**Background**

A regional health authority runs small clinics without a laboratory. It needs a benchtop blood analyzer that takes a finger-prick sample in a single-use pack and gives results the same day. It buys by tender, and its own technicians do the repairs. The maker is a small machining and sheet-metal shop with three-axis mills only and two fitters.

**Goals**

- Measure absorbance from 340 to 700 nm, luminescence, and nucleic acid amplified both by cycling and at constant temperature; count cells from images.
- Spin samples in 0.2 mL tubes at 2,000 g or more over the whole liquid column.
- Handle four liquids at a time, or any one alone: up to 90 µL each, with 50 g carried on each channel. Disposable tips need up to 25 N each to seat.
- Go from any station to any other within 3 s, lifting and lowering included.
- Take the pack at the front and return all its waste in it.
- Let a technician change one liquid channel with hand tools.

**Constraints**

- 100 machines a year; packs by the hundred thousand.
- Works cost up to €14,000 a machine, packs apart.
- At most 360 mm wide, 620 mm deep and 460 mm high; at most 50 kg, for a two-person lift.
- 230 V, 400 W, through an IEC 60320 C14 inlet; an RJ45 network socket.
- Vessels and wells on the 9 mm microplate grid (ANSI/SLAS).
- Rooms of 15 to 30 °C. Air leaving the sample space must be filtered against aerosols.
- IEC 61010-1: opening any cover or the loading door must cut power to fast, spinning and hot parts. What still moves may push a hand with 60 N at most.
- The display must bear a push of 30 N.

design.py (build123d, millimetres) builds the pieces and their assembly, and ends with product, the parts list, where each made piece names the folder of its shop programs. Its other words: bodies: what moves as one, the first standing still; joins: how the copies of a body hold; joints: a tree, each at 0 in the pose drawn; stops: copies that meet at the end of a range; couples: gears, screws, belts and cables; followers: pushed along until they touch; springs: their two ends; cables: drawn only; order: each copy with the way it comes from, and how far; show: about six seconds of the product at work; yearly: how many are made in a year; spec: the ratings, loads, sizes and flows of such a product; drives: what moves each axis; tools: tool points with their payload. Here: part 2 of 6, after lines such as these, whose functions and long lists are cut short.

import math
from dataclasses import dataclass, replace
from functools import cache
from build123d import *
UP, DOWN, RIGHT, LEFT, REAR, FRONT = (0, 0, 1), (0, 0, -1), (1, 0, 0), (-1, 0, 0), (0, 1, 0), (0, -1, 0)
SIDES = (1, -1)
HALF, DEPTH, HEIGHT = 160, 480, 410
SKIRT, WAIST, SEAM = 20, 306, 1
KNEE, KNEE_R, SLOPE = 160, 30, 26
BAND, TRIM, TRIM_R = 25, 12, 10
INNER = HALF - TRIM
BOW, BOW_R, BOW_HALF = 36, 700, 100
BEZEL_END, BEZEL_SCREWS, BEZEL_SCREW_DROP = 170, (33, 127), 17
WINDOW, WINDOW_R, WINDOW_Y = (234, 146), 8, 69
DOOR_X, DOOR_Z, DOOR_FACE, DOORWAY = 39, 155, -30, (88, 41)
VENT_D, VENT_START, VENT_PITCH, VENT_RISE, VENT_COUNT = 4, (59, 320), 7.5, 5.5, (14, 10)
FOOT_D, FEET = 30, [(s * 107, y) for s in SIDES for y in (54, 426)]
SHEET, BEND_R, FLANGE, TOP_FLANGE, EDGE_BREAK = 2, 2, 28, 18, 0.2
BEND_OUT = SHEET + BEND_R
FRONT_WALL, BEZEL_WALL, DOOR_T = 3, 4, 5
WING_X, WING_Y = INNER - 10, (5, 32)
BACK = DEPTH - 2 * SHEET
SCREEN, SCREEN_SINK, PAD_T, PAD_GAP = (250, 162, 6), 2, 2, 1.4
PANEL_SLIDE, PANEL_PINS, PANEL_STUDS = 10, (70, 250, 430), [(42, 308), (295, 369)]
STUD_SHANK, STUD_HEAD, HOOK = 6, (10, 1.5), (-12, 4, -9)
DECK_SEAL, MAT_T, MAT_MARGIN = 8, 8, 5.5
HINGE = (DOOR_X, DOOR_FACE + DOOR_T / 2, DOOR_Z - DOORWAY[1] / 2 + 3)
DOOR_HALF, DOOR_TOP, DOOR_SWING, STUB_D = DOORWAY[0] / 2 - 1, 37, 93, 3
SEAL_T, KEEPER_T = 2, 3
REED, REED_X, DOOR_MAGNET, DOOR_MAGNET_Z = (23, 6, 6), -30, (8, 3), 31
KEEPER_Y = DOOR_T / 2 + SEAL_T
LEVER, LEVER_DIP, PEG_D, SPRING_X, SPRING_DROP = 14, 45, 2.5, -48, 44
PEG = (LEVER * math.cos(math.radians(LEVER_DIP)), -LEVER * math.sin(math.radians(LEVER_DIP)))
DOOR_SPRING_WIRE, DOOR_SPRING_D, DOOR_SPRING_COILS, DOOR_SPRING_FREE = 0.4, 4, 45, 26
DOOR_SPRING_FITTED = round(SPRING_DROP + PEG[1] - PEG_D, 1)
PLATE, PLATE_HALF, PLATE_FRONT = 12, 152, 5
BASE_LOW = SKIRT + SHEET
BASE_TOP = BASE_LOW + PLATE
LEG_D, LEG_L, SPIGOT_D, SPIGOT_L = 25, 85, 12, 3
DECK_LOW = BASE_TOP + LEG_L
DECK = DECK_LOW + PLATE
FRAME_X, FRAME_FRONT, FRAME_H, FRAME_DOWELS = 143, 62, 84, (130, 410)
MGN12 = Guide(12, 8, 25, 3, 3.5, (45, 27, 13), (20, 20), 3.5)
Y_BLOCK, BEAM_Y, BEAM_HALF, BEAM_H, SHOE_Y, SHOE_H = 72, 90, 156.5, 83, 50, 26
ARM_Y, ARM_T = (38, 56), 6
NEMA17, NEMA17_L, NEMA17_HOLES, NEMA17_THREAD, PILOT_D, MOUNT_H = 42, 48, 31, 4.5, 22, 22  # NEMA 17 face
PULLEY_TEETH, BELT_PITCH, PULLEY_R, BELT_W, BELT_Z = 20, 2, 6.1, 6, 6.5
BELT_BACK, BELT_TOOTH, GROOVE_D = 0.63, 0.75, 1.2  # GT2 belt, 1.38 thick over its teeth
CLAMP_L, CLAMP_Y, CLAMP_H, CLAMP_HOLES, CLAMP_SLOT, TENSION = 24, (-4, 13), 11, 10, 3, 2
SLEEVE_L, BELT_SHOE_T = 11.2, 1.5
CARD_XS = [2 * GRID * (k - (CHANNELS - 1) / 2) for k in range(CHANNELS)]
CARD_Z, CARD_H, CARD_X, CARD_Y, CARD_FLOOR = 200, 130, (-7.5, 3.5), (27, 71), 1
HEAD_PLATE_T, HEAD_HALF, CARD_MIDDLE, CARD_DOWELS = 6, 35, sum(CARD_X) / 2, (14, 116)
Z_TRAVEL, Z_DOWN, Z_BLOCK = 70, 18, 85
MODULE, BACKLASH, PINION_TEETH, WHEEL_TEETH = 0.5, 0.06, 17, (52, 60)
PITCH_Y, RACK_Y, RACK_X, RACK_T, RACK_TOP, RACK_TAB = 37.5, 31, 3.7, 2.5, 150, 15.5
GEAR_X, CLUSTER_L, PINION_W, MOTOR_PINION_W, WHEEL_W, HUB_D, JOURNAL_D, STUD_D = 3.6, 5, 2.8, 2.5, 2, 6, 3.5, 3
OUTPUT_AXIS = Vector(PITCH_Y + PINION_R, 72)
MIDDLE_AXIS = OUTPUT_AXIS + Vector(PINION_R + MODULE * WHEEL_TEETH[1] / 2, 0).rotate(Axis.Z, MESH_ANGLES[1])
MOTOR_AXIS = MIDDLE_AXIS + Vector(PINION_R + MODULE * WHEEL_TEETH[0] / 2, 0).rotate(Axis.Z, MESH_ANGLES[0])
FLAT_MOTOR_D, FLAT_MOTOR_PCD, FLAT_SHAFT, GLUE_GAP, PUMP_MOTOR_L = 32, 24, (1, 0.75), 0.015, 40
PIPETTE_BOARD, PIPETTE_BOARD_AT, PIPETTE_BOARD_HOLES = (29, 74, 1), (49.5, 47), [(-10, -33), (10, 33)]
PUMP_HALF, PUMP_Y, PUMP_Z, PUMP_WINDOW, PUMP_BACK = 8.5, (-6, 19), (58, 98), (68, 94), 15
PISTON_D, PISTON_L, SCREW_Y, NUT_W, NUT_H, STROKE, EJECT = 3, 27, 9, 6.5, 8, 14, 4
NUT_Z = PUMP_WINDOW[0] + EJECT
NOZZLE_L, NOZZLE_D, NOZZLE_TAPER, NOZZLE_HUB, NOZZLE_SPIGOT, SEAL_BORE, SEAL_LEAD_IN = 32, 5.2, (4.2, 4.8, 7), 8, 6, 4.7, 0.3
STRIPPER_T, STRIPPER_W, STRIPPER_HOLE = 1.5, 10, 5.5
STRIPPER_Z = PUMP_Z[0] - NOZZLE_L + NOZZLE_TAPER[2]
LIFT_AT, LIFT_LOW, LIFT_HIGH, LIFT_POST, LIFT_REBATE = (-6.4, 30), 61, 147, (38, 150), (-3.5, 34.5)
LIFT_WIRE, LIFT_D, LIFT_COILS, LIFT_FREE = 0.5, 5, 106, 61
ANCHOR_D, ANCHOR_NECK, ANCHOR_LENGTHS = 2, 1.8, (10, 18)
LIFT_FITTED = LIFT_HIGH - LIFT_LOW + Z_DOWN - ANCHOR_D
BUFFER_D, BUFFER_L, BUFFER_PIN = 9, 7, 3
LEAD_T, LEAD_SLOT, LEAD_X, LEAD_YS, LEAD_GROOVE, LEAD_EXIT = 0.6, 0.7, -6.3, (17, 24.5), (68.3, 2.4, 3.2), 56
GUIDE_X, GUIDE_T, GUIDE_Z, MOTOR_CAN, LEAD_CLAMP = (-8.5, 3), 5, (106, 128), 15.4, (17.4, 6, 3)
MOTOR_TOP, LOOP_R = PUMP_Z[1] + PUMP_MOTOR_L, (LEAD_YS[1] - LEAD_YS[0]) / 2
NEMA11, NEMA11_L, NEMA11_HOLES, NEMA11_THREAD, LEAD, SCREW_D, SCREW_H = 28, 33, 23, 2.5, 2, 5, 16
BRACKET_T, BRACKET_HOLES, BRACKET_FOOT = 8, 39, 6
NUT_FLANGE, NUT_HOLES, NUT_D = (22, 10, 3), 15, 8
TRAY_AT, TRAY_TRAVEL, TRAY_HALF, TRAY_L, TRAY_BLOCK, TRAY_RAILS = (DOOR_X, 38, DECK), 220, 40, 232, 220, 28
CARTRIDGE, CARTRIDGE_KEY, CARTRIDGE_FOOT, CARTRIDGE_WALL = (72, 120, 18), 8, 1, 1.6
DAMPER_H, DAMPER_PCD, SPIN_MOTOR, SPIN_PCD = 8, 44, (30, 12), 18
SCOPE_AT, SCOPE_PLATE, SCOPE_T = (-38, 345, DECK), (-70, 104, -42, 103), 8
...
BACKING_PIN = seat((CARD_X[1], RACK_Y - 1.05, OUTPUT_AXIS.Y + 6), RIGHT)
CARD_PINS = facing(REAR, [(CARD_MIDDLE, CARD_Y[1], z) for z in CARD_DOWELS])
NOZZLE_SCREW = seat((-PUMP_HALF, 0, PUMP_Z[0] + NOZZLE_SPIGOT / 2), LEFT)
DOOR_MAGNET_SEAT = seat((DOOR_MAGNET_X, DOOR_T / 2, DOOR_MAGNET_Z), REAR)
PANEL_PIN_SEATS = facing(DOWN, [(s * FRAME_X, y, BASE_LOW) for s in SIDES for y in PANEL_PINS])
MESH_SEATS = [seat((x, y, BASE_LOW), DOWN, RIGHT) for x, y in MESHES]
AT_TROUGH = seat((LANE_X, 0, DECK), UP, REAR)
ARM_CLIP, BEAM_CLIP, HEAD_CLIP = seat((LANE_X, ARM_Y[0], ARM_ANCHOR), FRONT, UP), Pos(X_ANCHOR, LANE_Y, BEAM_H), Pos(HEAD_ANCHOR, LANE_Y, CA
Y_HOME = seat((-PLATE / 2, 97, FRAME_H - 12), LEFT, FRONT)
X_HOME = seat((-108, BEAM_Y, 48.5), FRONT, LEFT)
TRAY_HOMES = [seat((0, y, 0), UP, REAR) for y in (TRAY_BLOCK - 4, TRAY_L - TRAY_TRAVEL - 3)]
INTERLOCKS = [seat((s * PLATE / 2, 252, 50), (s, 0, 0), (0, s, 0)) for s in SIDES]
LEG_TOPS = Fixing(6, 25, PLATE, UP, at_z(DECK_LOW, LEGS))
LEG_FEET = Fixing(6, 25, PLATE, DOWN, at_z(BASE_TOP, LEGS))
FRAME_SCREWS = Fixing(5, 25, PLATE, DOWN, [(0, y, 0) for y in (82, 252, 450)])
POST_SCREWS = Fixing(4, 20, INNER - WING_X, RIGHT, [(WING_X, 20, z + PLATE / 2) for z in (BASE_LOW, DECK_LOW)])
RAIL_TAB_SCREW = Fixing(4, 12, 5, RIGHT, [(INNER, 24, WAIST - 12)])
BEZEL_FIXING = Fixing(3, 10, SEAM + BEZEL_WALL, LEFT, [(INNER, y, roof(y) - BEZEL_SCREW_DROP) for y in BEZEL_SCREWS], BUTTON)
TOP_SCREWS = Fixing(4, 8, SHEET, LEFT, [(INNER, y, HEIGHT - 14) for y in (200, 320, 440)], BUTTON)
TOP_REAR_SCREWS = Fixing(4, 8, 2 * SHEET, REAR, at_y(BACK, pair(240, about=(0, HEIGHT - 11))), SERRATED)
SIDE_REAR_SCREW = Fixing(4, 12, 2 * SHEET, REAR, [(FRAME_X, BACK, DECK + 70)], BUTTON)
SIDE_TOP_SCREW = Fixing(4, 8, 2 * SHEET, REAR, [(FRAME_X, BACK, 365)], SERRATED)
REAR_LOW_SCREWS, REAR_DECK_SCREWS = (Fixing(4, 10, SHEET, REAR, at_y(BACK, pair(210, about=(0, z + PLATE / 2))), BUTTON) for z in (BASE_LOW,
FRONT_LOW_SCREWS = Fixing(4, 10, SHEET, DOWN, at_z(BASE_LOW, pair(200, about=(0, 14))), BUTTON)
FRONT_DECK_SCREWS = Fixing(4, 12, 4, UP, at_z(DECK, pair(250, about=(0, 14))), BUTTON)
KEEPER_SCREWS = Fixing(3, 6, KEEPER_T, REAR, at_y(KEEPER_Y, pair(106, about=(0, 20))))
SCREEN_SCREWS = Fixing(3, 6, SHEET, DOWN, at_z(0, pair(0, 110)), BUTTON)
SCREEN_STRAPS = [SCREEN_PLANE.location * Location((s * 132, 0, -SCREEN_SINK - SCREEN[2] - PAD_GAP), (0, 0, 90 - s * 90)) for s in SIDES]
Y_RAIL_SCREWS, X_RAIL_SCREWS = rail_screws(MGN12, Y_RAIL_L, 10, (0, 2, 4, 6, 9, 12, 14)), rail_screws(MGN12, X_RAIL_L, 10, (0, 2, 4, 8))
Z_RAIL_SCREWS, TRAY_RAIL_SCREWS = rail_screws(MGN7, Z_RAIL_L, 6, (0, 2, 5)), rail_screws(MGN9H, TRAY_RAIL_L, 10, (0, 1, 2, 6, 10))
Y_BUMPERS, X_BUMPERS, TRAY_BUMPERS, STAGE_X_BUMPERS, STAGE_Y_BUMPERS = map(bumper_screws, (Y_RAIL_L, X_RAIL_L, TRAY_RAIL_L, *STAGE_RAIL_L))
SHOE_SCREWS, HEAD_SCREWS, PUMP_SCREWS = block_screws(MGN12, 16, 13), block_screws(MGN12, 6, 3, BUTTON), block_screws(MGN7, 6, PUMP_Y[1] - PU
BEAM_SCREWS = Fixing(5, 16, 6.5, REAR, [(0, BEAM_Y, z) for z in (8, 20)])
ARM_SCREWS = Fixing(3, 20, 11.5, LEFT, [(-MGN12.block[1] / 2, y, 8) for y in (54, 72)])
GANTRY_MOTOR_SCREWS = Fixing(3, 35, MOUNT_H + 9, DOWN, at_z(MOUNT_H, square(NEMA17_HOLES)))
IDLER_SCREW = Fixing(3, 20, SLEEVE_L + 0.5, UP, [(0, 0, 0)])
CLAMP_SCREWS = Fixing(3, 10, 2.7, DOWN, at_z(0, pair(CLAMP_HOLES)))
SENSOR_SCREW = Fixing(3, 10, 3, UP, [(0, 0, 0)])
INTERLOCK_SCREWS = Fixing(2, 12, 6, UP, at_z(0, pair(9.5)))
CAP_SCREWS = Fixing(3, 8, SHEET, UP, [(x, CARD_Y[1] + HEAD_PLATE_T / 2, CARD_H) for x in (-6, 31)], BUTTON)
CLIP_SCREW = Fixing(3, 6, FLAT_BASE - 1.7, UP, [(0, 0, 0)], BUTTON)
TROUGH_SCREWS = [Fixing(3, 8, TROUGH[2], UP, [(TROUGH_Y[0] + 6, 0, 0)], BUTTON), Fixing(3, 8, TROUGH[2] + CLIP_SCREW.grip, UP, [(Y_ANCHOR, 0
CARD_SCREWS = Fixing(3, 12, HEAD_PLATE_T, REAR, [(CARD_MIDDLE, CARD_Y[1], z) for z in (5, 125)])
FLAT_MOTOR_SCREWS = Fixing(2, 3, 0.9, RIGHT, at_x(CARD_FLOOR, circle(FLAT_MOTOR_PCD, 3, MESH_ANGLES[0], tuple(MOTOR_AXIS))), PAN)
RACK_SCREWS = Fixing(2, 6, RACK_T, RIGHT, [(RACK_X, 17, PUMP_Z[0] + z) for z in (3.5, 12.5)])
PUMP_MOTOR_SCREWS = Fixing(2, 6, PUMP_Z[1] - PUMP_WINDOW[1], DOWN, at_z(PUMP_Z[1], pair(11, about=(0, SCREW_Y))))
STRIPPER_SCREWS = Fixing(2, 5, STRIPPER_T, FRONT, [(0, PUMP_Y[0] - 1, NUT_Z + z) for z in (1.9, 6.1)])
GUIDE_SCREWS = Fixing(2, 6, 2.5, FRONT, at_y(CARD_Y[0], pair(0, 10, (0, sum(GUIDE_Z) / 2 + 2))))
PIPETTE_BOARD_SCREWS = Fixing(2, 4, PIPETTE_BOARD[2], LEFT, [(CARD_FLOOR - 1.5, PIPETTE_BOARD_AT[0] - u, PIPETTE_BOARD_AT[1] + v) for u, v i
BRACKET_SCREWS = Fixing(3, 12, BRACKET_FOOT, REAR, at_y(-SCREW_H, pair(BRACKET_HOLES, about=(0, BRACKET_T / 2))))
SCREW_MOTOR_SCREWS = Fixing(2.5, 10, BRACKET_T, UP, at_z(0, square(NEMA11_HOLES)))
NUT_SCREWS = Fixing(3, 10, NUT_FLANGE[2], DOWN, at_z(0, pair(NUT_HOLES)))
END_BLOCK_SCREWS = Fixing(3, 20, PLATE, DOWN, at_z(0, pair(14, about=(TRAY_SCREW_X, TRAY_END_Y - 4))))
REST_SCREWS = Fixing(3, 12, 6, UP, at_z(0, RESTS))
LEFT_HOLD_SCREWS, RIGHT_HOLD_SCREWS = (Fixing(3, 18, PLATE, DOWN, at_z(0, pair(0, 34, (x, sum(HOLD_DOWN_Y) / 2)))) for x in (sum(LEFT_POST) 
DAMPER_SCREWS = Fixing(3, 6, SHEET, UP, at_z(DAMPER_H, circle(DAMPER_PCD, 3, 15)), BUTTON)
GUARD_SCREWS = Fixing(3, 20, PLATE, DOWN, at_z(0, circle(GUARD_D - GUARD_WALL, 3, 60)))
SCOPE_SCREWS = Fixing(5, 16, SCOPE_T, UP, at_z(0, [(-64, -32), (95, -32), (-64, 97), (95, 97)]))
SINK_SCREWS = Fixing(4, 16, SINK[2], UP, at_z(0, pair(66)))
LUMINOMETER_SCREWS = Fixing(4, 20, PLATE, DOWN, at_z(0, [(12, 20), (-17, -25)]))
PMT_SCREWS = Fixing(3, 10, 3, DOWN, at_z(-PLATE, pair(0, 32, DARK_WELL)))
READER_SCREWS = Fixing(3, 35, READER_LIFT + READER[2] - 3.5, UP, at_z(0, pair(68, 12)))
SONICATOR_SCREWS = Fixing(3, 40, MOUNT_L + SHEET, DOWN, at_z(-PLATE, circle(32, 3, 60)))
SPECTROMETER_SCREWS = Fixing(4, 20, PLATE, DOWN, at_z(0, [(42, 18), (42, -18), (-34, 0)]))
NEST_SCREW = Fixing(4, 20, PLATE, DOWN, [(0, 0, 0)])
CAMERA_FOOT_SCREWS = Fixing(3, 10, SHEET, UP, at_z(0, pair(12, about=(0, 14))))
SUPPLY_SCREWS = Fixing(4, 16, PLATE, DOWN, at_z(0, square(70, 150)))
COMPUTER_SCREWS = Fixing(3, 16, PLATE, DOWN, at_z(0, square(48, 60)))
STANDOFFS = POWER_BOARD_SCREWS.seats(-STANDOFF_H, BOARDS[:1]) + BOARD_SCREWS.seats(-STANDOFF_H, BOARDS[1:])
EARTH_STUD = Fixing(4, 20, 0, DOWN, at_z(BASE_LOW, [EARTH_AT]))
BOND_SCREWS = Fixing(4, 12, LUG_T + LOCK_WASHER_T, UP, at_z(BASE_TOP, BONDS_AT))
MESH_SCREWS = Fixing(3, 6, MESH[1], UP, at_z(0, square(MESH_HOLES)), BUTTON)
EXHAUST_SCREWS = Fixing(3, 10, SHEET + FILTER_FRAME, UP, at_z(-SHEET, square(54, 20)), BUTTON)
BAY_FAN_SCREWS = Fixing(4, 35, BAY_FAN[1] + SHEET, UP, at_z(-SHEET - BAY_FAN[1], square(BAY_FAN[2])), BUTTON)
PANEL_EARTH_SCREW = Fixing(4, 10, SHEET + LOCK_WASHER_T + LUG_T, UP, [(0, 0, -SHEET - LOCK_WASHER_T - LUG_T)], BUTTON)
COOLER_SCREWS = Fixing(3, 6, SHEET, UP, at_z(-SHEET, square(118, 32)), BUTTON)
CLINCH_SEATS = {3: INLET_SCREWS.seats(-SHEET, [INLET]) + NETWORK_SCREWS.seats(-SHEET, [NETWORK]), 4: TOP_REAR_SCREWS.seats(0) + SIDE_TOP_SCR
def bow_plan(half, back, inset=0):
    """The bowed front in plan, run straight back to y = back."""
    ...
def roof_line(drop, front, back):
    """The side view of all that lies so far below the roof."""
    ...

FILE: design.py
def make_front_panel():
    half, back, top = INNER - SEAM, WING_Y[0] - 0.5, WAIST - SEAM / 2
    x, y, z = HINGE
    with BuildPart() as panel:
        extrude(Pos(0, 0, SKIRT) * bow_plan(half, back), amount=top - SKIRT, dir=UP)
        # hollow between a floor, a middle rib and a top rib
        for low, high in ((BASE_LOW, 220), (223, top - FRONT_WALL)):
            extrude(Pos(0, 0, low) * bow_plan(half, 60, FRONT_WALL), amount=high - low, dir=UP, mode=Mode.SUBTRACT)
        extrude(Pos(0, 0, BASE_LOW) * bow_plan(half, 60, 14), amount=top, dir=UP, mode=Mode.SUBTRACT)
        # tongue behind the bezel's lip
        with BuildSketch(Plane.XY.offset(top)):
            add(bow_plan(half, 60, BEZEL_WALL + 0.4))
            add(bow_plan(half, 60, BEZEL_WALL + 2.4), mode=Mode.SUBTRACT)
            Window(-125, 125, -BOW, 0, mode=Mode.INTERSECT)
        extrude(amount=4)
        # shelf that shuts the bow between chamber and bay and laps under the deck, with a slot for the door's spring
        with BuildSketch(Plane.XY.offset(DECK_LOW - SHEET)):
            add(bow_plan(half, 60, 1))
            Window(-half, half, -BOW, back, mode=Mode.INTERSECT)
            Window(0.5 - WING_X, WING_X - 0.5, 0, PLATE_FRONT + 4)
            Window(x + SPRING_X - 2.7, x + SPRING_X + 2.7, y + PEG[0] - 3, y + LEVER + 2, 2, mode=Mode.SUBTRACT)
        extrude(amount=SHEET)
        # lugs under the base and on the deck
        for fixing, low in ((FRONT_LOW_SCREWS, SKIRT), (FRONT_DECK_SCREWS, DECK)):
            with BuildSketch(Plane.XY.offset(low)):
                for u, v, _ in fixing.spots:
                    Window(u - 10, u + 10, -BOW, v + 8, 3)
                add(bow_plan(half, 60, 1), mode=Mode.INTERSECT)
            extrude(amount=fixing.grip)
            clear(fixing)
        # collar round the doorway, with the bosses of the door's keeper and the post of its spring
        with BuildPart(mode=Mode.PRIVATE) as collar:
            with Locations(AT_HINGE):
                Slab(-58, 58, -BOW, DOOR_T / 2, -6, 43)
                Slab(-DOORWAY[0] / 2, DOORWAY[0] / 2, -BOW, DOOR_T, -7, 0, mode=Mode.SUBTRACT)
                Slab(SPRING_X - 7, SPRING_X - 3, -BOW, PEG[0] + 3, -SPRING_DROP - 4, -SPRING_DROP + 4)
            with Locations(AT_HINGE * seat((SPRING_X - 3, PEG[0], -SPRING_DROP), RIGHT)):
                Cylinder(PEG_D / 2, 6, align=STANDING)
            with Locations(AT_HINGE * seat((SPRING_X + 3, PEG[0], -SPRING_DROP), RIGHT)):
                Cylinder(PEG_D, 1, align=STANDING)
            with Locations(*KEEPER_SCREWS.seats(0, [AT_HINGE])):
                Cylinder(4.5, SEAL_T, align=HANGING)
            extrude(bow_plan(half, 60, 1), amount=top, dir=UP, mode=Mode.INTERSECT)
        add(collar.part)
        with BuildSketch(across(y + DOOR_T)):
            with Locations((DOOR_X, DOOR_Z)):
                RectangleRounded(*DOORWAY, 2)
        extrude(amount=BOW, mode=Mode.SUBTRACT)
        with BuildSketch(Plane.YZ.offset(x)):  # slots for the door's stubs
            with Locations((y + 5, z)):
                SlotCenterToCenter(10, STUB_D + 0.5)
        extrude(amount=DOOR_HALF + 5.5, both=True, mode=Mode.SUBTRACT)
        with Locations(*KEEPER_SCREWS.seats(0, [AT_HINGE])):
            Hole(2, 5)
    return panel.part


def make_door():
    with BuildPart() as door:
        with BuildSketch(Plane.YZ):
            Circle(DOOR_T / 2)
            Polygon((-DOOR_T / 2, 0), (DOOR_T / 2, 0), (DOOR_T / 2, DOOR_TOP), (-0.5, DOOR_TOP), (-DOOR_T / 2, DOOR_TOP - 2), align=None)
        extrude(amount=DOOR_HALF, both=True)
        with BuildSketch(across(0)):
            Window(-DOOR_HALF, DOOR_HALF, -DOOR_T, DOOR_TOP, 1.5)
        extrude(amount=DOOR_T, both=True, mode=Mode.INTERSECT)
        # hinge stubs, and the lever and peg for the spring
        Cylinder(STUB_D / 2, 2 * DOOR_HALF + 10, rotation=(0, 90, 0))
        with BuildSketch(Plane.YZ.offset(-DOOR_HALF)):
            with Locations((PEG[0] / 2, PEG[1] / 2)):
                SlotCenterToCenter(LEVER, 4, rotation=-LEVER_DIP)
        extrude(amount=1.8)
        with Locations(*facing(LEFT, [(-DOOR_HALF, *PEG)])):
            Cylinder(PEG_D / 2, 8, align=STANDING)
        with Locations(*facing(LEFT, [(SPRING_X - 3, *PEG)])):
            Cylinder(1.9, 1, align=STANDING)
        with Locations(DOOR_MAGNET_SEAT):  # pocket for the magnet that works the reed switch
            Hole(DOOR_MAGNET[0] / 2 + 0.15, DOOR_MAGNET[1])
    return door.part


def make_door_keeper():
    with BuildPart() as keeper:
        with BuildSketch(across(KEEPER_Y)):
            Window(-58, 58, -5, 43, 3)
            Window(-TRAY_HALF - 1.5, TRAY_HALF + 1.5, -10, DOOR_TOP - 1.2, mode=Mode.SUBTRACT)
            Window(-DOORWAY[0] / 2, DOORWAY[0] / 2, -10, 13, mode=Mode.SUBTRACT)
        extrude(amount=-KEEPER_T)
        with BuildSketch(across(KEEPER_Y)):
            with Locations(*pair(2 * DOOR_HALF + 6.5)):
                Rectangle(3.5, STUB_D)
        extrude(amount=KEEPER_Y - STUB_D / 2 - 0.25)
        clear(KEEPER_SCREWS)
    return keeper.part


def make_door_seal():
    """It only shuts out light: the door lies against it, and does not squeeze it."""
    with BuildPart() as seal:
        with BuildSketch():
            Window(-47.5, 47.5, 13, 42)
            Window(-TRAY_HALF - 1.5, TRAY_HALF + 1.5, 0, DOOR_TOP - 1.2, mode=Mode.SUBTRACT)
        extrude(amount=SEAL_T)
    return seal.part


def coil(outer, wire, length):
    with BuildPart() as spring:
        Cylinder(outer / 2, length, align=STANDING)
        Cylinder(outer / 2 - wire, length, align=STANDING, mode=Mode.SUBTRACT)
    return spring.part


def make_door_spring():
    return coil(DOOR_SPRING_D, DOOR_SPRING_WIRE, DOOR_SPRING_FITTED)


def make_bezel():
    half, low = INNER - SEAM, WAIST + SEAM / 2
    with BuildPart() as bezel:
        extrude(Pos(0, 0, low) * bow_plan(half, BEZEL_END), amount=HEIGHT, dir=UP)
        extrude(roof_line(0, -2 * BOW, DEPTH), amount=HALF, both=True, mode=Mode.INTERSECT)
        fillet([e for e in bezel.edges() if e.center().Y < -1 and e.bounding_box().min.Z > low + 1], 6)
        # hollow, with side walls as deep as the rails
        room = extrude(bow_plan(half, DEPTH, BEZEL_WALL), amount=HEIGHT, dir=UP, mode=Mode.PRIVATE)
        add(room & extrude(roof_line(BEZEL_WALL + 0.5, -2 * BOW, DEPTH), amount=HALF, both=True, mode=Mode.PRIVATE), mode=Mode.SUBTRACT)
        extrude(roof_line(BAND, -2 * BOW, DEPTH), amount=HALF, both=True, mode=Mode.SUBTRACT)
        with BuildSketch(SCREEN_PLANE):
            RectangleRounded(*WINDOW, WINDOW_R)
        extrude(amount=5, both=True, mode=Mode.SUBTRACT)
        # the screen's recess, bosses for inserts and a ledge for the top cover
        with BuildSketch(SCREEN_PLANE.offset(-SCREEN_SINK)):
            Rectangle(SCREEN[0] + 1, SCREEN[1] + 1)
        extrude(amount=-3, mode=Mode.SUBTRACT)
        with Locations(*SCREEN_SCREWS.seats(0, SCREEN_STRAPS)):
            Cylinder(4.5, 5 + PAD_GAP, align=HANGING)
            Hole(2, 5.5)
        for fixing in (BEZEL_FIXING, BEZEL_FIXING.mirrored()):  # screwed from inside, so that it cannot come off before a side panel
            with Locations(*fixing.seats(0)):
                Cylinder(4.5, fixing.grip, align=STANDING)
            clear(fixing)
        Slab(-135, 135, BEZEL_END - 3, BEZEL_END + 8, HEIGHT - SHEET - 3, HEIGHT - SHEET)
    return bezel.part


def make_post_right():
    with BuildPart() as post:
        with BuildSketch(Plane.XY.offset(BASE_LOW)) as section:
            Window(INNER, HALF, 0, TRIM)
            fillet(section.vertices().group_by(Axis.X)[-1].sort_by(Axis.Y)[0], TRIM_R)
            Window(WING_X, INNER, *WING_Y)
        extrude(amount=WAIST - SEAM / 2 - BASE_LOW)
        clear(POST_SCREWS)
        tap(RAIL_TAB_SCREW, through=INNER - WING_X)
    return post.part


def make_post_left():
    return mirror(make_post_right(), Plane.YZ)


def make_rail_right():
    low, lip = WAIST + SEAM / 2, BAND + 8
    band = [(0, low), (TRIM, low), (TRIM, roof(TRIM) - BAND), (KNEE, HEIGHT - BAND), (DEPTH, HEIGHT - BAND), (DEPTH, HEIGHT), (KNEE, HEIGHT), (0, roof(0))]
    with BuildPart() as rail:
        with BuildSketch(Plane.YZ.offset(INNER)) as side:
            Polygon(*band, align=None)
            fillet([v for v in side.vertices() if abs(v.X - KNEE) < 0.01], KNEE_R)
            fillet(side.vertices().group_by(Axis.X)[0].sort_by(Axis.Y)[-1], TRIM)
            fillet(corners(side, inside=True), 4)
        extrude(amount=TRIM)
        fillet([e for e in rail.faces().sort_by(Axis.X)[-1].edges() if e.center().Y < 0.1 or e.center().Z > roof(e.center().Y) - 4], TRIM_R)
        # lip behind the side panel, the hooks for its studs, and the tab that is screwed to the post
        with BuildSketch(Plane.YZ.offset(INNER)) as back:
            Polygon((4, low), (17, low), (17, WAIST - 20), (31, WAIST - 20), (31, roof(31) - lip), (KNEE, HEIGHT - lip), (BACK - 5, HEIGHT - lip), (BACK - 5, HEIGHT - BAND),
                    (DEPTH, HEIGHT - BAND), (DEPTH, HEIGHT - 15), (KNEE, HEIGHT - 15), (4, roof(4) - 15), align=None)
            for y, z in PANEL_STUDS:
                Window(y + HOOK[0], y + HOOK[1], z + HOOK[2], z + 15)
            fillet(corners(back, inside=True), 4)
            with Locations(*[(y + PANEL_SLIDE / 2, z) for y, z in PANEL_STUDS]):
                SlotCenterToCenter(PANEL_SLIDE + 1, STUD_SHANK + 0.5, mode=Mode.SUBTRACT)
        extrude(amount=TRIM - SHEET - 0.5)
        tap(BEZEL_FIXING)
        clear(RAIL_TAB_SCREW, sink=TRIM - SHEET - 0.5 - RAIL_TAB_SCREW.grip)
        tap(TOP_SCREWS)
    return rail.part


def make_rail_left():
    return mirror(make_rail_right(), Plane.YZ)


def vents():
    """Staggered rows whose ends follow the slope."""
    return [(VENT_START[0] + VENT_PITCH * (k + 1.5 * row), VENT_START[1] + VENT_RISE * row) for row in range(VENT_COUNT[1]) for k in range(VENT_COUNT[0])]


def make_side_right():
    front, top, low = TRIM + SEAM, HEIGHT - BAND - SEAM, SKIRT + BEND_OUT
    with BuildPart() as panel:
        with BuildSketch(Plane.YZ.offset(HALF)) as side:
            Polygon((front, low), (BACK - 1, low), (BACK - 1, low + 1), (BACK, low + 1), (BACK, top), (KNEE, top), (front, roof(front) - BAND - SEAM), align=None)
            fillet([v for v in side.vertices() if abs(v.X - KNEE) < 0.01], KNEE_R)
            fillet(side.vertices().group_by(Axis.X)[0].sort_by(Axis.Y)[-1], 3)
            with Locations(*vents()):
                Circle(VENT_D / 2, mode=Mode.SUBTRACT)
        extrude(amount=-SHEET)
        # flanges under the base and behind the rear panel
        flange((HALF, BACK - 1, SKIRT), UP, LEFT, FLANGE, BACK - 1 - front)
        flange((HALF, DEPTH, top), FRONT, LEFT, FLANGE, top - low - 1)
        with BuildSketch(Plane.XY.offset(SKIRT)):  # bayonet slots for the base's pins
            for y in PANEL_PINS:
                with Locations((FRAME_X, y - PANEL_SLIDE / 2)):
                    SlotCenterToCenter(PANEL_SLIDE + 1, 4.4, rotation=90)
                Window(HALF - FLANGE - 5, FRAME_X + 2.2, y - PANEL_SLIDE - 3.5, y - PANEL_SLIDE + 3.5, 2.2)
        extrude(amount=SHEET, mode=Mode.SUBTRACT)
        break_edges(panel, RIGHT)
        clear(SIDE_REAR_SCREW, above=SHEET)
        clear(SIDE_TOP_SCREW, above=SHEET)
    return panel.part


def make_side_left():
    return mirror(make_side_right(), Plane.YZ)


def make_deck_seal():
    """Stuck on the deck's edge from the corner post to the rear panel, where it fills the notch behind the post. The side panel squeezes it by a quarter."""
    inside, head = HALF - SHEET, HEADS[CAP][POST_SCREWS.d]
    middle, screw = (PLATE_HALF + inside) / 2, POST_SCREWS.spots[1][1]
    with BuildPart() as seal:
        with BuildSketch():
            Window(WING_X, inside, TRIM, WING_Y[1] + 8)
            add(plate_outline(), mode=Mode.SUBTRACT)
            Window(WING_X, INNER, *WING_Y, mode=Mode.SUBTRACT)
            Window(INNER, INNER + head[1], screw - head[0] / 2, screw + head[0] / 2, mode=Mode.SUBTRACT)
            Window(middle - DECK_SEAL / 2, middle + DECK_SEAL / 2, WING_Y[1], BACK)
        extrude(amount=DECK_SEAL / 2, both=True)
    return seal.part


def make_vent_mat():
    """Open-cell filter foam, stuck by its rim behind a side panel's vents."""
    slope = VENT_RISE / (1.5 * VENT_PITCH)
    (y0, z0), (y1, z1) = vents()[0], vents()[-1]
    with BuildPart() as mat:
        with BuildSketch():
            front, rear, low, top, run = y0 - MAT_MARGIN, y1 + MAT_MARGIN, z0 - MAT_MARGIN, z1 + MAT_MARGIN, (z1 - z0) / slope
            Polygon((front, low), (y1 - run, low), (rear, z1 - MAT_MARGIN + MAT_MARGIN * slope), (rear, top), (y0 + run, top), (front, z0 + MAT_MARGIN - MAT_MARGIN * slope), align=None)
        extrude(amount=MAT_T)
    return mat.part


def make_top_cover():
    front, half = BEZEL_END + SEAM, INNER - BEND_OUT
    with BuildPart() as cover:
        with BuildSketch(Plane.XY.offset(HEIGHT)):
            Window(-half, half, front, BACK - 1)
            Window(1 - half, half - 1, front, BACK)
        extrude(amount=-SHEET)
        # flanges between the rails and behind the rear panel
        flange((INNER, BACK - 1, HEIGHT), LEFT, DOWN, BAND, BACK - 1 - front)
        flange((-INNER, front, HEIGHT), RIGHT, DOWN, BAND, BACK - 1 - front)
        flange((1 - half, DEPTH, HEIGHT), FRONT, DOWN, TOP_FLANGE, 2 * half - 2)
        break_edges(cover, UP)
        for fixing in (TOP_SCREWS, TOP_SCREWS.mirrored()):
            clear(fixing)
        clear(TOP_REAR_SCREWS, thick=SHEET, above=SHEET)
    return cover.part


def make_rear_panel():
    half = HALF - BEND_OUT - 0.5
    with BuildPart() as panel:
        with BuildSketch(across(BACK)) as face:
            Window(-half, half, BASE_LOW + 0.5, HEIGHT - BAND - 0.5)
            Window(0.5 - INNER, INNER - 0.5, WAIST, HEIGHT - BEND_OUT - 0.5)
            fillet(face.vertices(), 2)
            for k in range(-5, 6):  # grille of the bay's fan
                with Locations((BAY_FAN_AT[0], BAY_FAN_AT[1] + 7 * k)):
                    SlotOverall(round(2 * math.sqrt((BAY_FAN[0] / 2 - 2) ** 2 - (7 * k) ** 2)), 4, mode=Mode.SUBTRACT)
            with Locations(COOLER_AT):  # inlet and outlet of the air conditioner's warm side
                with GridLocations(COOLER_PORTS, 7, 2, 5):
                    SlotOverall(COOLER_PORTS - 8, 4, mode=Mode.SUBTRACT)
            with Locations((COOLER_AT[0] + DRAIN_AT[0], COOLER_AT[1] - DRAIN_AT[1])):
                Circle(DRAIN_D / 2 + 0.5, mode=Mode.SUBTRACT)
            for spot, size in ((EXHAUST_AT, BLOWER_PORT), (INLET_AT, INLET_HOLE), (NETWORK_AT, NETWORK_HOLE)):
                with Locations(spot):
                    RectangleRounded(*size, 1, mode=Mode.SUBTRACT)
        extrude(amount=-SHEET)
        break_edges(panel, REAR)
        for fixing in (REAR_LOW_SCREWS, REAR_DECK_SCREWS, SIDE_REAR_SCREW, SIDE_REAR_SCREW.mirrored()):
            clear(fixing, thick=SHEET)
        for fixing, place in ((EXHAUST_SCREWS, EXHAUST), (BAY_FAN_SCREWS, BAY), (COOLER_SCREWS, COOLER), (PANEL_EARTH_SCREW, PANEL_EARTH)):
            drilled([place * Pos(x, y) for x, y, _ in fixing.spots], CLEARANCE[fixing.d], SHEET)
        for d, seats in CLINCH_SEATS.items():
            drilled([place * Pos(0, 0, SHEET) for place in seats], CLINCH_NUT[d][0], SHEET)
    return panel.part


def make_screen_strap():
    with BuildPart() as strap:
        with BuildSketch():
            Window(-15, 6, -62, 62, 3)
        extrude(amount=-SHEET)
        clear(SCREEN_SCREWS)
    return strap.part


def make_screen_pad():
    with BuildPart() as pad:
        with BuildSketch():
            Window(-14.5, -7.5, -60, 60)
        extrude(amount=PAD_T)
    return pad.part


def make_foot():
    with BuildPart() as foot:
        Cylinder(FOOT_D / 2, BASE_LOW, align=STANDING)
        fillet(foot.edges().sort_by(Axis.Z)[0], 2)
        Cylinder(3, BASE_LOW + 10, align=STANDING)  # M6 stud
    return foot.part


# ---------------------------------------------------------------- chassis

def plate_outline():
    """Base and deck in plan, notched for the corner posts."""
    with BuildSketch() as plan:
        Window(-WING_X, WING_X, PLATE_FRONT, BACK)
        Window(-PLATE_HALF, PLATE_HALF, WING_Y[1] + 8, BACK)
        fillet(corners(plan, inside=True), 7)
    return plan.sketch


def make_base():
    with BuildPart() as base:
        extrude(Pos(0, 0, BASE_LOW) * plate_outline(), amount=PLATE, dir=UP)
        with BuildSketch(Plane.XY.offset(BASE_LOW)):  # the bay's air openings, each behind a wire mesh
            with Locations(*MESHES):
                Circle(MESH_OPENING / 2)
        extrude(amount=PLATE, mode=Mode.SUBTRACT)
        clear(LEG_FEET)
        counterbored(facing(UP, LEG_FEET.spots), SPIGOT_D, SPIGOT_L + 0.5)
        threaded(facing(UP, at_z(BASE_TOP, FEET)), 6, PLATE)
        clear(SUPPLY_SCREWS, Pos(SUPPLY_AT))
        clear(COMPUTER_SCREWS, Pos(COMPUTER_AT))
        threaded(STANDOFFS, 3, 7, blind=True)
        for fixing in (EARTH_STUD, BOND_SCREWS, FRONT_LOW_SCREWS):
            tap(fixing, through=PLATE)
        tap(MESH_SCREWS, *MESH_SEATS)
        reamed(PANEL_PIN_SEATS, 4 - PRESS, PLATE)
        for fixing in (replace(POST_SCREWS, spots=POST_SCREWS.spots[:1]), replace(POST_SCREWS, spots=POST_SCREWS.spots[:1]).mirrored(), REAR_LOW_SCREWS):
            tap(fixing)
    return base.part


def make_leg():
    with BuildPart() as leg:
        r, s = LEG_D / 2, SPIGOT_D / 2 - 0.05
        turned((0, -SPIGOT_L), (s - 0.5, -SPIGOT_L), (s, 0.5 - SPIGOT_L), (s, 0), (r - 0.5, 0), (r, 0.5),
               (r, LEG_L - 0.5), (r - 0.5, LEG_L), (s, LEG_L), (s, LEG_L + SPIGOT_L - 0.5), (s - 0.5, LEG_L + SPIGOT_L), (0, LEG_L + SPIGOT_L))
        threaded([seat((0, 0, LEG_L + SPIGOT_L), UP), seat((0, 0, -SPIGOT_L), DOWN)], 6, 18, blind=True)
    return leg.part

def make_deck():
    with BuildPart() as deck:
        extrude(Pos(0, 0, DECK_LOW) * plate_outline(), amount=PLATE, dir=UP)
        with BuildSketch(Plane.XY.offset(DECK)):  # openings for the microscope's column, the cycler's fins and the sonicator
            with Locations(SCOPE_AT[:2]):
                Window(COLUMN[0] - 4, COLUMN[1] + 4, -FOLD_HALF - 4, COLUMN_Y + COLUMN_T + 4, 7)
            with Locations(CYCLER_AT[:2]):
                RectangleRounded(FINS[0] + 7, FINS[1] + 8, 7)
            with Locations(SONICATOR_AT[:2]):
                Circle(MOUNT_SPIGOT[0] / 2)
        extrude(amount=-PLATE, mode=Mode.SUBTRACT)
        drilled(facing(UP, at_z(DECK, GROMMETS)), GROMMET_D, PLATE)
        drilled([DARK_BOX * Pos(*DARK_WELL)], WELL_WINDOW[0], PLATE)
        drilled([AT_SPECTROMETER * Pos(SENSOR_WAY)], PLUG_WAY, PLATE)
        clear(LEG_TOPS)
        counterbored(facing(DOWN, LEG_TOPS.spots), SPIGOT_D, SPIGOT_L + 0.5)
        reamed([frame * Pos(0, y) for frame in FRAMES for y in FRAME_DOWELS], 4 - PRESS, PLATE)
        for fixing, places in ((FRAME_SCREWS, FRAMES), (END_BLOCK_SCREWS, [TRAY]), (GUARD_SCREWS, [CENTRIFUGE]), (LUMINOMETER_SCREWS, [DARK_BOX]),
                               (SPECTROMETER_SCREWS, [AT_SPECTROMETER]), (NEST_SCREW, [NEST]), (LEFT_HOLD_SCREWS, [TRAY]), (RIGHT_HOLD_SCREWS, [TRAY])):
            clear(fixing, *places)
        rails = [TRAY * rail for rail in TRAY_RAIL]
        for fixing, places in ((TRAY_RAIL_SCREWS, rails), (TRAY_BUMPERS, rails), (BRACKET_SCREWS, [TRAY * TRAY_DRIVE]), (SENSOR_SCREW, [TRAY * home for home in TRAY_HOMES]),
                               (PMT_SCREWS, [DARK_BOX]), (READER_SCREWS, [AT_READER]), (SONICATOR_SCREWS, [SONICATOR]), (CAMERA_FOOT_SCREWS, CAMERAS),
                               (REST_SCREWS, [TRAY]), *[(screw, [AT_TROUGH]) for screw in TROUGH_SCREWS]):
            tap(fixing, *places)
        threaded(DAMPER_SCREWS.seats(-DAMPER_H, [CENTRIFUGE]), 3, 7, blind=True)
        for fixing, place in ((FRONT_DECK_SCREWS, HERE), (SCOPE_SCREWS, SCOPE), (SINK_SCREWS, CYCLER)):
            tap(fixing, place, through=PLATE)
        for fixing in (replace(POST_SCREWS, spots=POST_SCREWS.spots[1:]), replace(POST_SCREWS, spots=POST_SCREWS.spots[1:]).mirrored(), REAR_DECK_SCREWS):
            tap(fixing)
    return deck.part


def make_cable_trough():
    width, high, wall = TROUGH
    with BuildPart() as trough:
        with BuildSketch(Plane.YZ.offset(TROUGH_Y[0])):
            Window(-width / 2, width / 2, 0, high)
            Window(wall - width / 2, width / 2 - wall, wall, high, mode=Mode.SUBTRACT)
        extrude(amount=TROUGH_Y[1] - TROUGH_Y[0])
        for screw in TROUGH_SCREWS:
            clear(screw, thick=wall)
    return trough.part


def motor_slots(motor):
    """Counterbored slots in a wall, in which a belt's motor slides to tension it."""
    for width, start, depth in ((CLEARANCE[3], 0, PLATE), (6.6, GANTRY_MOTOR_SCREWS.grip - MOUNT_H, PLATE)):
        with BuildSketch(Plane(motor).offset(-start)) as slots:
            with Locations(*square(NEMA17_HOLES)):
                SlotCenterToCenter(TENSION, width)
        extrude(slots.sketch, amount=-depth, mode=Mode.SUBTRACT)


def make_gantry_frame():
    with BuildPart() as frame:
        with BuildSketch(Plane.YZ):
            Window(FRAME_FRONT, BACK, 0, FRAME_H)
            for y0, y1 in ((112, 232), (272, 415)):
                Window(y0, y1, 18, FRAME_H - 20, 10, mode=Mode.SUBTRACT)
        extrude(amount=PLATE / 2, both=True)
        motor_slots(Y_MOTOR)
        for fixing, places in ((IDLER_SCREW, [Y_IDLER]), (SENSOR_SCREW, [Y_HOME]), (INTERLOCK_SCREWS, INTERLOCKS[:1])):
            tap(fixing, *places, through=PLATE)
        tap(FRAME_SCREWS)
        reamed(facing(DOWN, [(0, y, 0) for y in FRAME_DOWELS]), 4.05, 9, blind=True)
        tap(Y_RAIL_SCREWS, Y_RAIL)
        tap(Y_BUMPERS, Y_RAIL)
        tap(SIDE_REAR_SCREW, FRAMES[0].inverse())
    return frame.part


# ---------------------------------------------------------------- gantry

def make_shoe():
    with BuildPart() as shoe:
        with BuildSketch():
            Window(-MGN12.block[1] / 2, MGN12.block[1] / 2, SHOE_Y, BEAM_Y)
        extrude(amount=SHOE_H)
        clear(SHOE_SCREWS, Y_CARRIAGE, sink=SHOE_H - SHOE_SCREWS.grip)
        tap(BEAM_SCREWS)
        tap(ARM_SCREWS)
    return shoe.part


def make_beam():
    with BuildPart() as beam:
        with BuildSketch(across(BEAM_Y)):
            Window(-BEAM_HALF, BEAM_HALF, 1, BEAM_H, 3)
            for x0, x1 in ((-95, -5), (10, 100)):
                Window(x0, x1, 48, BEAM_H - 12, 8, mode=Mode.SUBTRACT)
        extrude(amount=-PLATE)
        with BuildSketch(across(BEAM_Y + PLATE)):  # room for the leads that rise on the rear panel
            Window(RISER_X - 7, RISER_X + 7, 0, BEAM_H + 1)
        extrude(amount=3, mode=Mode.SUBTRACT)
        motor_slots(X_MOTOR)
        clear(BEAM_SCREWS, *SHOES, sink=PLATE - BEAM_SCREWS.grip)
        for fixing, place in ((X_RAIL_SCREWS, X_RAIL), (X_BUMPERS, X_RAIL), (IDLER_SCREW, X_IDLER), (SENSOR_SCREW, X_HOME)):
            tap(fixing, place, through=PLATE)
        tap(CLIP_SCREW, BEAM_CLIP)
    return beam.part


def make_belt_arm():
    face, low, pad = Y_CLAMP.position.X, Y_CLAMP.position.Z - 6, ARM_SCREWS.grip
    with BuildPart() as arm:
        with BuildSketch(Plane.YZ.offset(face - ARM_T)) as side:
            Window(*ARM_Y, low, 14)
            Window(ARM_Y[0], 78, 2, 14)
            fillet(corners(side, inside=True), 5)
        extrude(amount=ARM_T)
        with BuildSketch(Plane.YZ.offset(face - ARM_T)):
            Window(ARM_Y[0], 78, 2, 14)
        extrude(amount=pad)
        clear(ARM_SCREWS, SHOES[0])
        clear(CLAMP_SCREWS, Y_CLAMP, sink=ARM_T - CLAMP_SCREWS.grip)
        tap(CLIP_SCREW, ARM_CLIP)
    return arm.part


def make_motor_mount():
    with BuildPart() as mount:
        with BuildSketch():
            RectangleRounded(NEMA17, NEMA17, 3)
            with Locations((-NEMA17 / 2, 0)):
                SlotCenterToCenter(NEMA17, PILOT_D + 0.1, mode=Mode.SUBTRACT)
        extrude(amount=MOUNT_H)
        drilled(facing(UP, GANTRY_MOTOR_SCREWS.spots), CLEARANCE[3], MOUNT_H)
    return mount.part


def make_idler_sleeve():
    with BuildPart() as sleeve:
        turned((0, 0), (4, 0), (4, 1.9), (2.48, 1.9), (2.48, SLEEVE_L - 0.2), (2.28, SLEEVE_L), (0, SLEEVE_L))
        drilled([Pos(0, 0, SLEEVE_L)], 3.1, SLEEVE_L)
    return sleeve.part


def make_belt_clamp():
    """Each end of the belt lies with six teeth in the jaw's grooves, and two set screws press the belt shoe on its back."""
    depth, grooves = 8, CLAMP_L // BELT_PITCH
    with BuildPart() as clamp:
        with BuildSketch():
            Window(-CLAMP_L / 2, CLAMP_L / 2, *CLAMP_Y)
        extrude(amount=CLAMP_H)
        drilled([Pos(BELT_PITCH * (k - (grooves - 1) / 2), PULLEY_R - BELT_TOOTH + GROOVE_D / 2, CLAMP_H) for k in range(grooves)], GROOVE_D, depth, blind=True)
        with BuildSketch(Plane.XY.offset(CLAMP_H)):
            Window(-CLAMP_L, CLAMP_L, PULLEY_R, PULLEY_R + CLAMP_SLOT)
        extrude(amount=-depth, mode=Mode.SUBTRACT)
        tap(CLAMP_SCREWS, through=CLAMP_H)
        threaded(facing(REAR, at_y(CLAMP_Y[1], pair(CLAMP_HOLES, about=(0, BELT_Z)))), 3, CLAMP_Y[1] - PULLEY_R - CLAMP_SLOT)
    return clamp.part


def make_belt_shoe():
    with BuildPart() as shoe:
        with BuildSketch():
            RectangleRounded(CLAMP_L, BELT_W + 0.8, 1)
        extrude(amount=BELT_SHOE_T)
    return shoe.part


def make_head_plate():
    with BuildPart() as plate:
        with BuildSketch(across(CARD_Y[1])):
            Window(-HEAD_HALF, HEAD_HALF, 0, CARD_H)
        extrude(amount=-HEAD_PLATE_T)
        clear(HEAD_SCREWS, X_CARRIAGE, sink=HEAD_PLATE_T - HEAD_SCREWS.grip)
        clear(CLAMP_SCREWS, X_CLAMP, sink=HEAD_PLATE_T - CLAMP_SCREWS.grip)
        clear(CARD_SCREWS, *[Pos(x, 0, 0) for x in CARD_XS])
        reamed([Pos(x, 0, 0) * pin * FLIPPED for x in CARD_XS for pin in CARD_PINS], 2 - PRESS, HEAD_PLATE_T)
        tap(CAP_SCREWS)
    return plate.part


def make_head_cap():
    """It carries the moving end of the bus cable, and the splitter from which each card is fed."""
    with BuildPart() as cap:
        with BuildSketch(Plane.XY.offset(CARD_H)):
            Window(-HEAD_HALF - 1, HEAD_HALF + 1, CARD_Y[1] - 2, LANE_Y + SPLITTER[1] / 2, 2)
        extrude(amount=SHEET)
        clear(CAP_SCREWS)
        tap(CLIP_SCREW, HEAD_CLIP, through=SHEET)
    return cap.part


# ---------------------------------------------------------------- pipette card

def make_card_frame():
    (x0, x1), (y0, y1) = CARD_X, CARD_Y
    with BuildPart() as frame:
        with BuildSketch(Plane.YZ.offset(x0)) as side:
            Window(y0, y1, 0, CARD_H - 0.5)
            Window(y0, LIFT_POST[0], 0, LIFT_POST[1])
            fillet(corners(side, inside=True), 5.5)
        extrude(amount=x1 - x0)
        Slab(x0, LIFT_REBATE[0], y0, LIFT_REBATE[1], 0, LIFT_POST[1], mode=Mode.SUBTRACT)  # room for the lift spring
        with BuildSketch(Plane.YZ.offset(x0)) as room:  # one pocket for the motor, the board and the bend of its bus cable
            with Locations(MOTOR_AXIS):
                Circle(FLAT_MOTOR_D / 2 + 0.5)
            with Locations(PIPETTE_BOARD_AT):
                Window(-PIPETTE_BOARD[0] / 2 - 1.5, PIPETTE_BOARD[0] / 2 + 1.5, -PIPETTE_BOARD[1] / 2 - 1.5, MOTOR_AXIS.Y - PIPETTE_BOARD_AT[1], 2.2)
            Window(PIPETTE_BOARD_AT[0], y1 - 1.5, 19, LEAD_EXIT + 2, 2.2)
        extrude(amount=CARD_FLOOR - x0, mode=Mode.SUBTRACT)
        with BuildSketch(Plane.YZ.offset(x0)):  # groove for the pump motor's lead
            Window(LEAD_GROOVE[0] - LEAD_GROOVE[1] / 2, LEAD_GROOVE[0] + LEAD_GROOVE[1] / 2, LEAD_EXIT - 1, CARD_H)
        extrude(amount=LEAD_GROOVE[2], mode=Mode.SUBTRACT)
        with BuildSketch(Plane.YZ.offset(CARD_FLOOR)) as bosses:
            for _, y, z in PIPETTE_BOARD_SCREWS.spots:
                u, v = (math.copysign(1, t) for t in (y - PIPETTE_BOARD_AT[0], z - PIPETTE_BOARD_AT[1]))
                Window(y - 3 * u, y + 8 * u, z - 3 * v, z + (8 if v < 0 else 3) * v, 2)
        extrude(amount=PIPETTE_BOARD_SCREWS.spots[0][0] - CARD_FLOOR)
        wall = x1 - CARD_FLOOR
        drilled(facing(RIGHT, at_x(x1, [tuple(MOTOR_AXIS)[:2]])), 5.05, wall)
        clear(FLAT_MOTOR_SCREWS, sink=wall - FLAT_MOTOR_SCREWS.grip)
        reamed(facing(RIGHT, at_x(x1, [tuple(MIDDLE_AXIS)[:2], tuple(OUTPUT_AXIS)[:2]])), STUD_D, wall)
        reamed([BACKING_PIN], 2 - PRESS, x1 - LIFT_REBATE[0])
        drilled([seat((x1, LIFT_AT[1], LIFT_HIGH), RIGHT)], ANCHOR_D, x1 - LIFT_REBATE[0])
        tap(PIPETTE_BOARD_SCREWS, through=x1 - PIPETTE_BOARD_SCREWS.spots[0][0])
        tap(Z_RAIL_SCREWS, Z_RAIL)
        reamed([Z_TOP_STOP], BUFFER_PIN - PRESS, 4.5, blind=True)
        reamed([Z_LOW_STOP], 2 - PRESS, 4.5, blind=True)
        tap(GUIDE_SCREWS)
        tap(CARD_SCREWS)
        reamed(CARD_PINS, 2.05, 3.5, blind=True)
    return frame.part


def make_lift_spring():
    return coil(LIFT_D, LIFT_WIRE, LIFT_FITTED)


def lead_slot(y, low, high):
    """The slot, open to the left, in which the flat lead is glued."""
    Slab(GUIDE_X[0] - 1, LEAD_X + 2, y - LEAD_SLOT / 2, y + LEAD_SLOT / 2, low, high, mode=Mode.SUBTRACT)


def make_lead_guide():
    with BuildPart() as guide:
        with BuildSketch(across(CARD_Y[0])):
            Window(*GUIDE_X, *GUIDE_Z, 1)
        extrude(amount=GUIDE_T)
        lead_slot(LEAD_YS[1], *GUIDE_Z)
        clear(GUIDE_SCREWS, sink=GUIDE_T - GUIDE_SCREWS.grip)
    return guide.part


def make_lead_clamp():
    """A ring that is glued round the end of the pump motor; its lug takes the pull off the motor's terminals."""
    d, deep, thick = LEAD_CLAMP
    with BuildPart() as clamp:
        with Locations((0, SCREW_Y, MOTOR_TOP)):
            Cylinder(d / 2, deep, align=HANGING)
            Cylinder(MOTOR_CAN / 2 + 0.05, deep, align=HANGING, mode=Mode.SUBTRACT)
        with BuildSketch(Plane.XY.offset(MOTOR_TOP)):
            with Locations((0, SCREW_Y)):
                Circle(d / 2)
            Window(-d, d, SCREW_Y + 3, SCREW_Y + d, mode=Mode.INTERSECT)
            Window(GUIDE_X[0], 0, SCREW_Y + 3, LEAD_YS[0] + 2, 0.5)
        extrude(amount=thick)
        lead_slot(LEAD_YS[0], MOTOR_TOP, MOTOR_TOP + thick)
    return clamp.part


def teeth(count):
    """An involute gear's outline, with a tooth on +x."""
    pitch, angle = MODULE * count / 2, math.radians(20)
    base, tip, root = pitch * math.cos(angle), pitch + MODULE, pitch - 1.25 * MODULE
    involute = lambda r: math.tan(a := math.acos(min(base / r, 1))) - a
    half = lambda r: (math.pi * MODULE / 2 - BACKLASH) / (2 * pitch) + involute(pitch) - involute(r)
    radii = [max(base, root) + (tip - max(base, root)) * k / 2 for k in range(3)]
    edges = []
    for k in range(count):
        turn = 2 * math.pi * k / count
        point = lambda r, a: (r * math.cos(turn + a), r * math.sin(turn + a))
        for s in SIDES:
            edges.append(Edge.make_three_point_arc(*[point(r, s * half(r)) for r in radii]))
            if root < base:
                edges.append(Edge.make_line(point(root, s * half(base)), point(base, s * half(base))))
        edges.append(Edge.make_line(point(tip, -half(tip)), point(tip, half(tip))))
        edges.append(Edge.make_line(point(root, half(root)), point(root, 2 * math.pi / count - half(root))))
    return Face(Wire(edges))


def flatted(radius, flat):
    """A round section with a flat toward -x."""
    with BuildSketch() as section:
        Circle(radius)
        Window(-flat, radius, -radius, radius, mode=Mode.INTERSECT)
    return section.sketch


def make_motor_pinion():
    """It slides on the flat of its motor's shaft, and retaining compound holds it there."""
    with BuildPart() as pinion:
        extrude(teeth(PINION_TEETH), amount=MOTOR_PINION_W, dir=UP)
        drilled([Pos(0, 0, MOTOR_PINION_W)], 2 * FLAT_SHAFT[1], MOTOR_PINION_W)
        extrude(flatted(*[size + GLUE_GAP for size in FLAT_SHAFT]), amount=MOTOR_PINION_W, dir=UP, mode=Mode.SUBTRACT)
    return pinion.part


def make_pinion():
    with BuildPart() as pinion:
        extrude(teeth(PINION_TEETH), amount=PINION_W, dir=UP)
        r = HUB_D / 2 + 0.015
        turned((0, PINION_W), (r, PINION_W), (r, CLUSTER_L - 0.2), (r - 0.2, CLUSTER_L), (0, CLUSTER_L))
        reamed([Pos(0, 0, CLUSTER_L)], JOURNAL_D, CLUSTER_L)
    return pinion.part


def wheel(count):
    with BuildPart() as gear:
        extrude(teeth(count), amount=WHEEL_W, dir=UP)
        reamed([Pos(0, 0, WHEEL_W)], HUB_D, WHEEL_W)
    return gear.part


def make_first_wheel():
    return wheel(WHEEL_TEETH[0])


def make_second_wheel():
    return wheel(WHEEL_TEETH[1])


def make_gear_stud():
    shank, journal, end, wall = STUD_D / 2 + 0.015, JOURNAL_D / 2 - 0.02, CLUSTER_L + 0.2, CARD_X[1] - CARD_FLOOR
    with BuildPart() as stud:
        turned((0, 0.1 - wall), (shank - 0.2, 0.1 - wall), (shank, 0.3 - wall), (shank, 0), (journal, 0), (journal, end), (2.75, end), (2.75, end + 1), (0, end + 1))
    return stud.part


def rack_gaps():
    """Heights of the gaps between the rack's teeth; as drawn, one faces the output pinion."""
    return [OUTPUT_AXIS.Y + Z_DOWN + math.pi * MODULE * k for k in range(-20, 38)]


def make_rack():
    """x across the teeth and y along them are the card's y and z."""
    flank = math.tan(math.radians(20))
    gap = lambda depth: math.pi * MODULE / 4 + BACKLASH / 2 - depth * flank
    with BuildPart() as rack:
        with BuildSketch() as outline:
            Window(RACK_Y, PITCH_Y + MODULE, PUMP_Z[0], RACK_TOP)
            Window(PUMP_BACK - 1, RACK_Y, PUMP_Z[0], PUMP_Z[0] + RACK_TAB)
            fillet(corners(outline, inside=True), 2.2)
            with Locations(*[(PITCH_Y, z) for z in rack_gaps()]):
                Polygon((MODULE, -gap(-MODULE)), (MODULE, gap(-MODULE)), (-1.25 * MODULE, gap(1.25 * MODULE)), (-1.25 * MODULE, -gap(1.25 * MODULE)), align=None, mode=Mode.SUBTRACT)
        extrude(amount=RACK_T)
        clear(RACK_SCREWS, RACK_AT.inverse())
    return rack.part


def make_pump_body():
    with BuildPart() as body:
        with BuildSketch(Plane.YZ):
            Window(*PUMP_Y, *PUMP_Z)
            Window(PUMP_Y[0] - 5, PUMP_BACK, *PUMP_WINDOW, 2.7, mode=Mode.SUBTRACT)
        extrude(amount=PUMP_HALF, both=True)
        with BuildSketch(Plane.YZ.offset(RACK_X)):  # seat for the rack
            Window(PUMP_BACK - 3, PUMP_Y[1] + 5, PUMP_Z[0] - 5, PUMP_Z[0] + RACK_TAB + 0.2)
        extrude(amount=PUMP_HALF, mode=Mode.SUBTRACT)
        floor = PUMP_WINDOW[0] - PUMP_Z[0]
        drilled([Pos(0, 0, PUMP_WINDOW[0])], PISTON_D + 0.1, floor)
        shop_holes("bore", [seat((0, 0, PUMP_Z[0]), DOWN)], NOZZLE_HUB, NOZZLE_SPIGOT)
        drilled([Pos(0, SCREW_Y, PUMP_Z[1])], 6.05, PUMP_Z[1] - PUMP_WINDOW[1])
        threaded([NOZZLE_SCREW], 3, PUMP_HALF - NOZZLE_HUB / 2 + 0.5)
        clear(PUMP_MOTOR_SCREWS)
        drilled([seat((x, y, PUMP_Z[0]), DOWN) for x, y, _ in PUMP_MOTOR_SCREWS.spots], 4.2, floor)  # ways for the key
        clear(PUMP_SCREWS, Z_CARRIAGE)
        tap(RACK_SCREWS)
        drilled([seat((LIFT_AT[0], PUMP_Y[1], LIFT_LOW), REAR)], ANCHOR_D, 5.5, blind=True)
    return body.part


def make_plunger_nut():
    """Its flat back slides on the pump body."""
    with BuildPart() as nut:
        with BuildSketch(Plane.YZ) as side:
            Window(STRIPPER_SCREWS.spots[0][1], PUMP_BACK - 0.08, NUT_Z, NUT_Z + NUT_H)
            chamfer(side.vertices().group_by(Axis.X)[-1], 2)
        extrude(amount=NUT_W / 2, both=True)
        threaded([Pos(0, SCREW_Y, NUT_Z + NUT_H)], 4, NUT_H)
        reamed([Pos(0, 0, NUT_Z + NUT_H)], 2, NUT_H)
        tap(STRIPPER_SCREWS)
    return nut.part


def make_piston():
    r = PISTON_D / 2
    with BuildPart() as piston:
        turned((0, -PISTON_L), (r - 0.3, -PISTON_L), (r, 0.8 - PISTON_L), (r, 0), (1.01, 0), (1.01, 4.7), (0.8, 5), (0, 5))
    return piston.part


def make_nozzle():
    """Cylinder and tip cone in one, held by a set screw so that its O-rings can be changed; z = 0 is its seat under the pump body."""
    small, large, cone = NOZZLE_TAPER
    hub = NOZZLE_HUB / 2 - 0.015
    with BuildPart() as nozzle:
        turned((0, -NOZZLE_L), (small / 2 - 0.3, -NOZZLE_L), (small / 2, 0.5 - NOZZLE_L), (large / 2, cone - NOZZLE_L), (NOZZLE_D / 2, cone - NOZZLE_L), (NOZZLE_D / 2, -3),
               (4.75, -3), (4.75, 0), (hub, 0), (hub, NOZZLE_SPIGOT - 0.4), (hub - 0.2, NOZZLE_SPIGOT - 0.1), (0, NOZZLE_SPIGOT - 0.1))
        top = [Pos(0, 0, NOZZLE_SPIGOT - 0.1)]
        drilled(top, PISTON_D + 0.2, PISTON_L - 3, blind=True)
        counterbored(top, SEAL_BORE, 2.6)
        led_in(top[0], SEAL_BORE, SEAL_LEAD_IN)
        drilled([seat((0, 0, -NOZZLE_L), DOWN)], 1.5, 14.5)
    return nozzle.part


def make_stripper():
    front, out = STRIPPER_SCREWS.spots[0][1] - STRIPPER_T, 2 * STRIPPER_T
    with BuildPart() as stripper:
        with BuildSketch(across(front)):
            Window(-STRIPPER_W / 2, STRIPPER_W / 2, STRIPPER_Z + out, NUT_Z + NUT_H + 1)
        extrude(amount=-STRIPPER_T)
        flange((STRIPPER_W / 2, front, STRIPPER_Z), UP, REAR, 5 - front, STRIPPER_W, STRIPPER_T, STRIPPER_T)
        reamed([Pos(0, 0, STRIPPER_Z + STRIPPER_T)], STRIPPER_HOLE, STRIPPER_T)
        clear(STRIPPER_SCREWS)
    return stripper.part


def bare_board(size, holes, d):
    with BuildPart() as board:
        with BuildSketch():
            RectangleRounded(*size[:2], 2)
            with Locations(*holes):
                Circle(d / 2, mode=Mode.SUBTRACT)
        extrude(amount=size[2])
    return board.part


def make_pipette_board():
    return bare_board(PIPETTE_BOARD, PIPETTE_BOARD_HOLES, 2.2)


def make_power_board():
    return bare_board(POWER_BOARD, square(*POWER_BOARD_HOLES), 3.2)


def make_station_board():
    return bare_board(BOARD, square(*BOARD_HOLES), 3.2)


def make_stepper_board():
    return bare_board(BOARD, square(*BOARD_HOLES), 3.2)


# ---------------------------------------------------------------- tray and screw drives

def nut_seat(nut, through):
    """The bore and the tapped holes for a lead screw's nut."""
    drilled([nut * Rot(180, 0, 0)], NUT_D + 0.2, through)
    tap(NUT_SCREWS, nut)


def make_motor_bracket():
    half = NEMA11 / 2 + 1
    with BuildPart() as bracket:
        with BuildSketch() as face:
            Window(-half, half, -SCREW_H, half)
            Window(-BRACKET_HOLES / 2 - 4, BRACKET_HOLES / 2 + 4, -SCREW_H, BRACKET_FOOT - SCREW_H)
            fillet(corners(face, inside=True), 1.6)
            Circle(PILOT_D / 2 + 0.05, mode=Mode.SUBTRACT)
        extrude(amount=BRACKET_T)
        clear(SCREW_MOTOR_SCREWS)
        clear(BRACKET_SCREWS)
    return bracket.part


def cartridge_plan(grow=0):
    """The cartridge's outline. Its cut corner lets it into the nest one way round only."""
    x, y = CARTRIDGE[0] / 2, CARTRIDGE[1] / 2
    with BuildSketch() as plan:
        Polygon((-x, CARTRIDGE_KEY - y), (CARTRIDGE_KEY - x, -y), (x, -y), (x, y), (-x, y), align=None)
        fillet(plan.vertices(), 4)
        if grow:
            offset(amount=grow)
    return plan.sketch
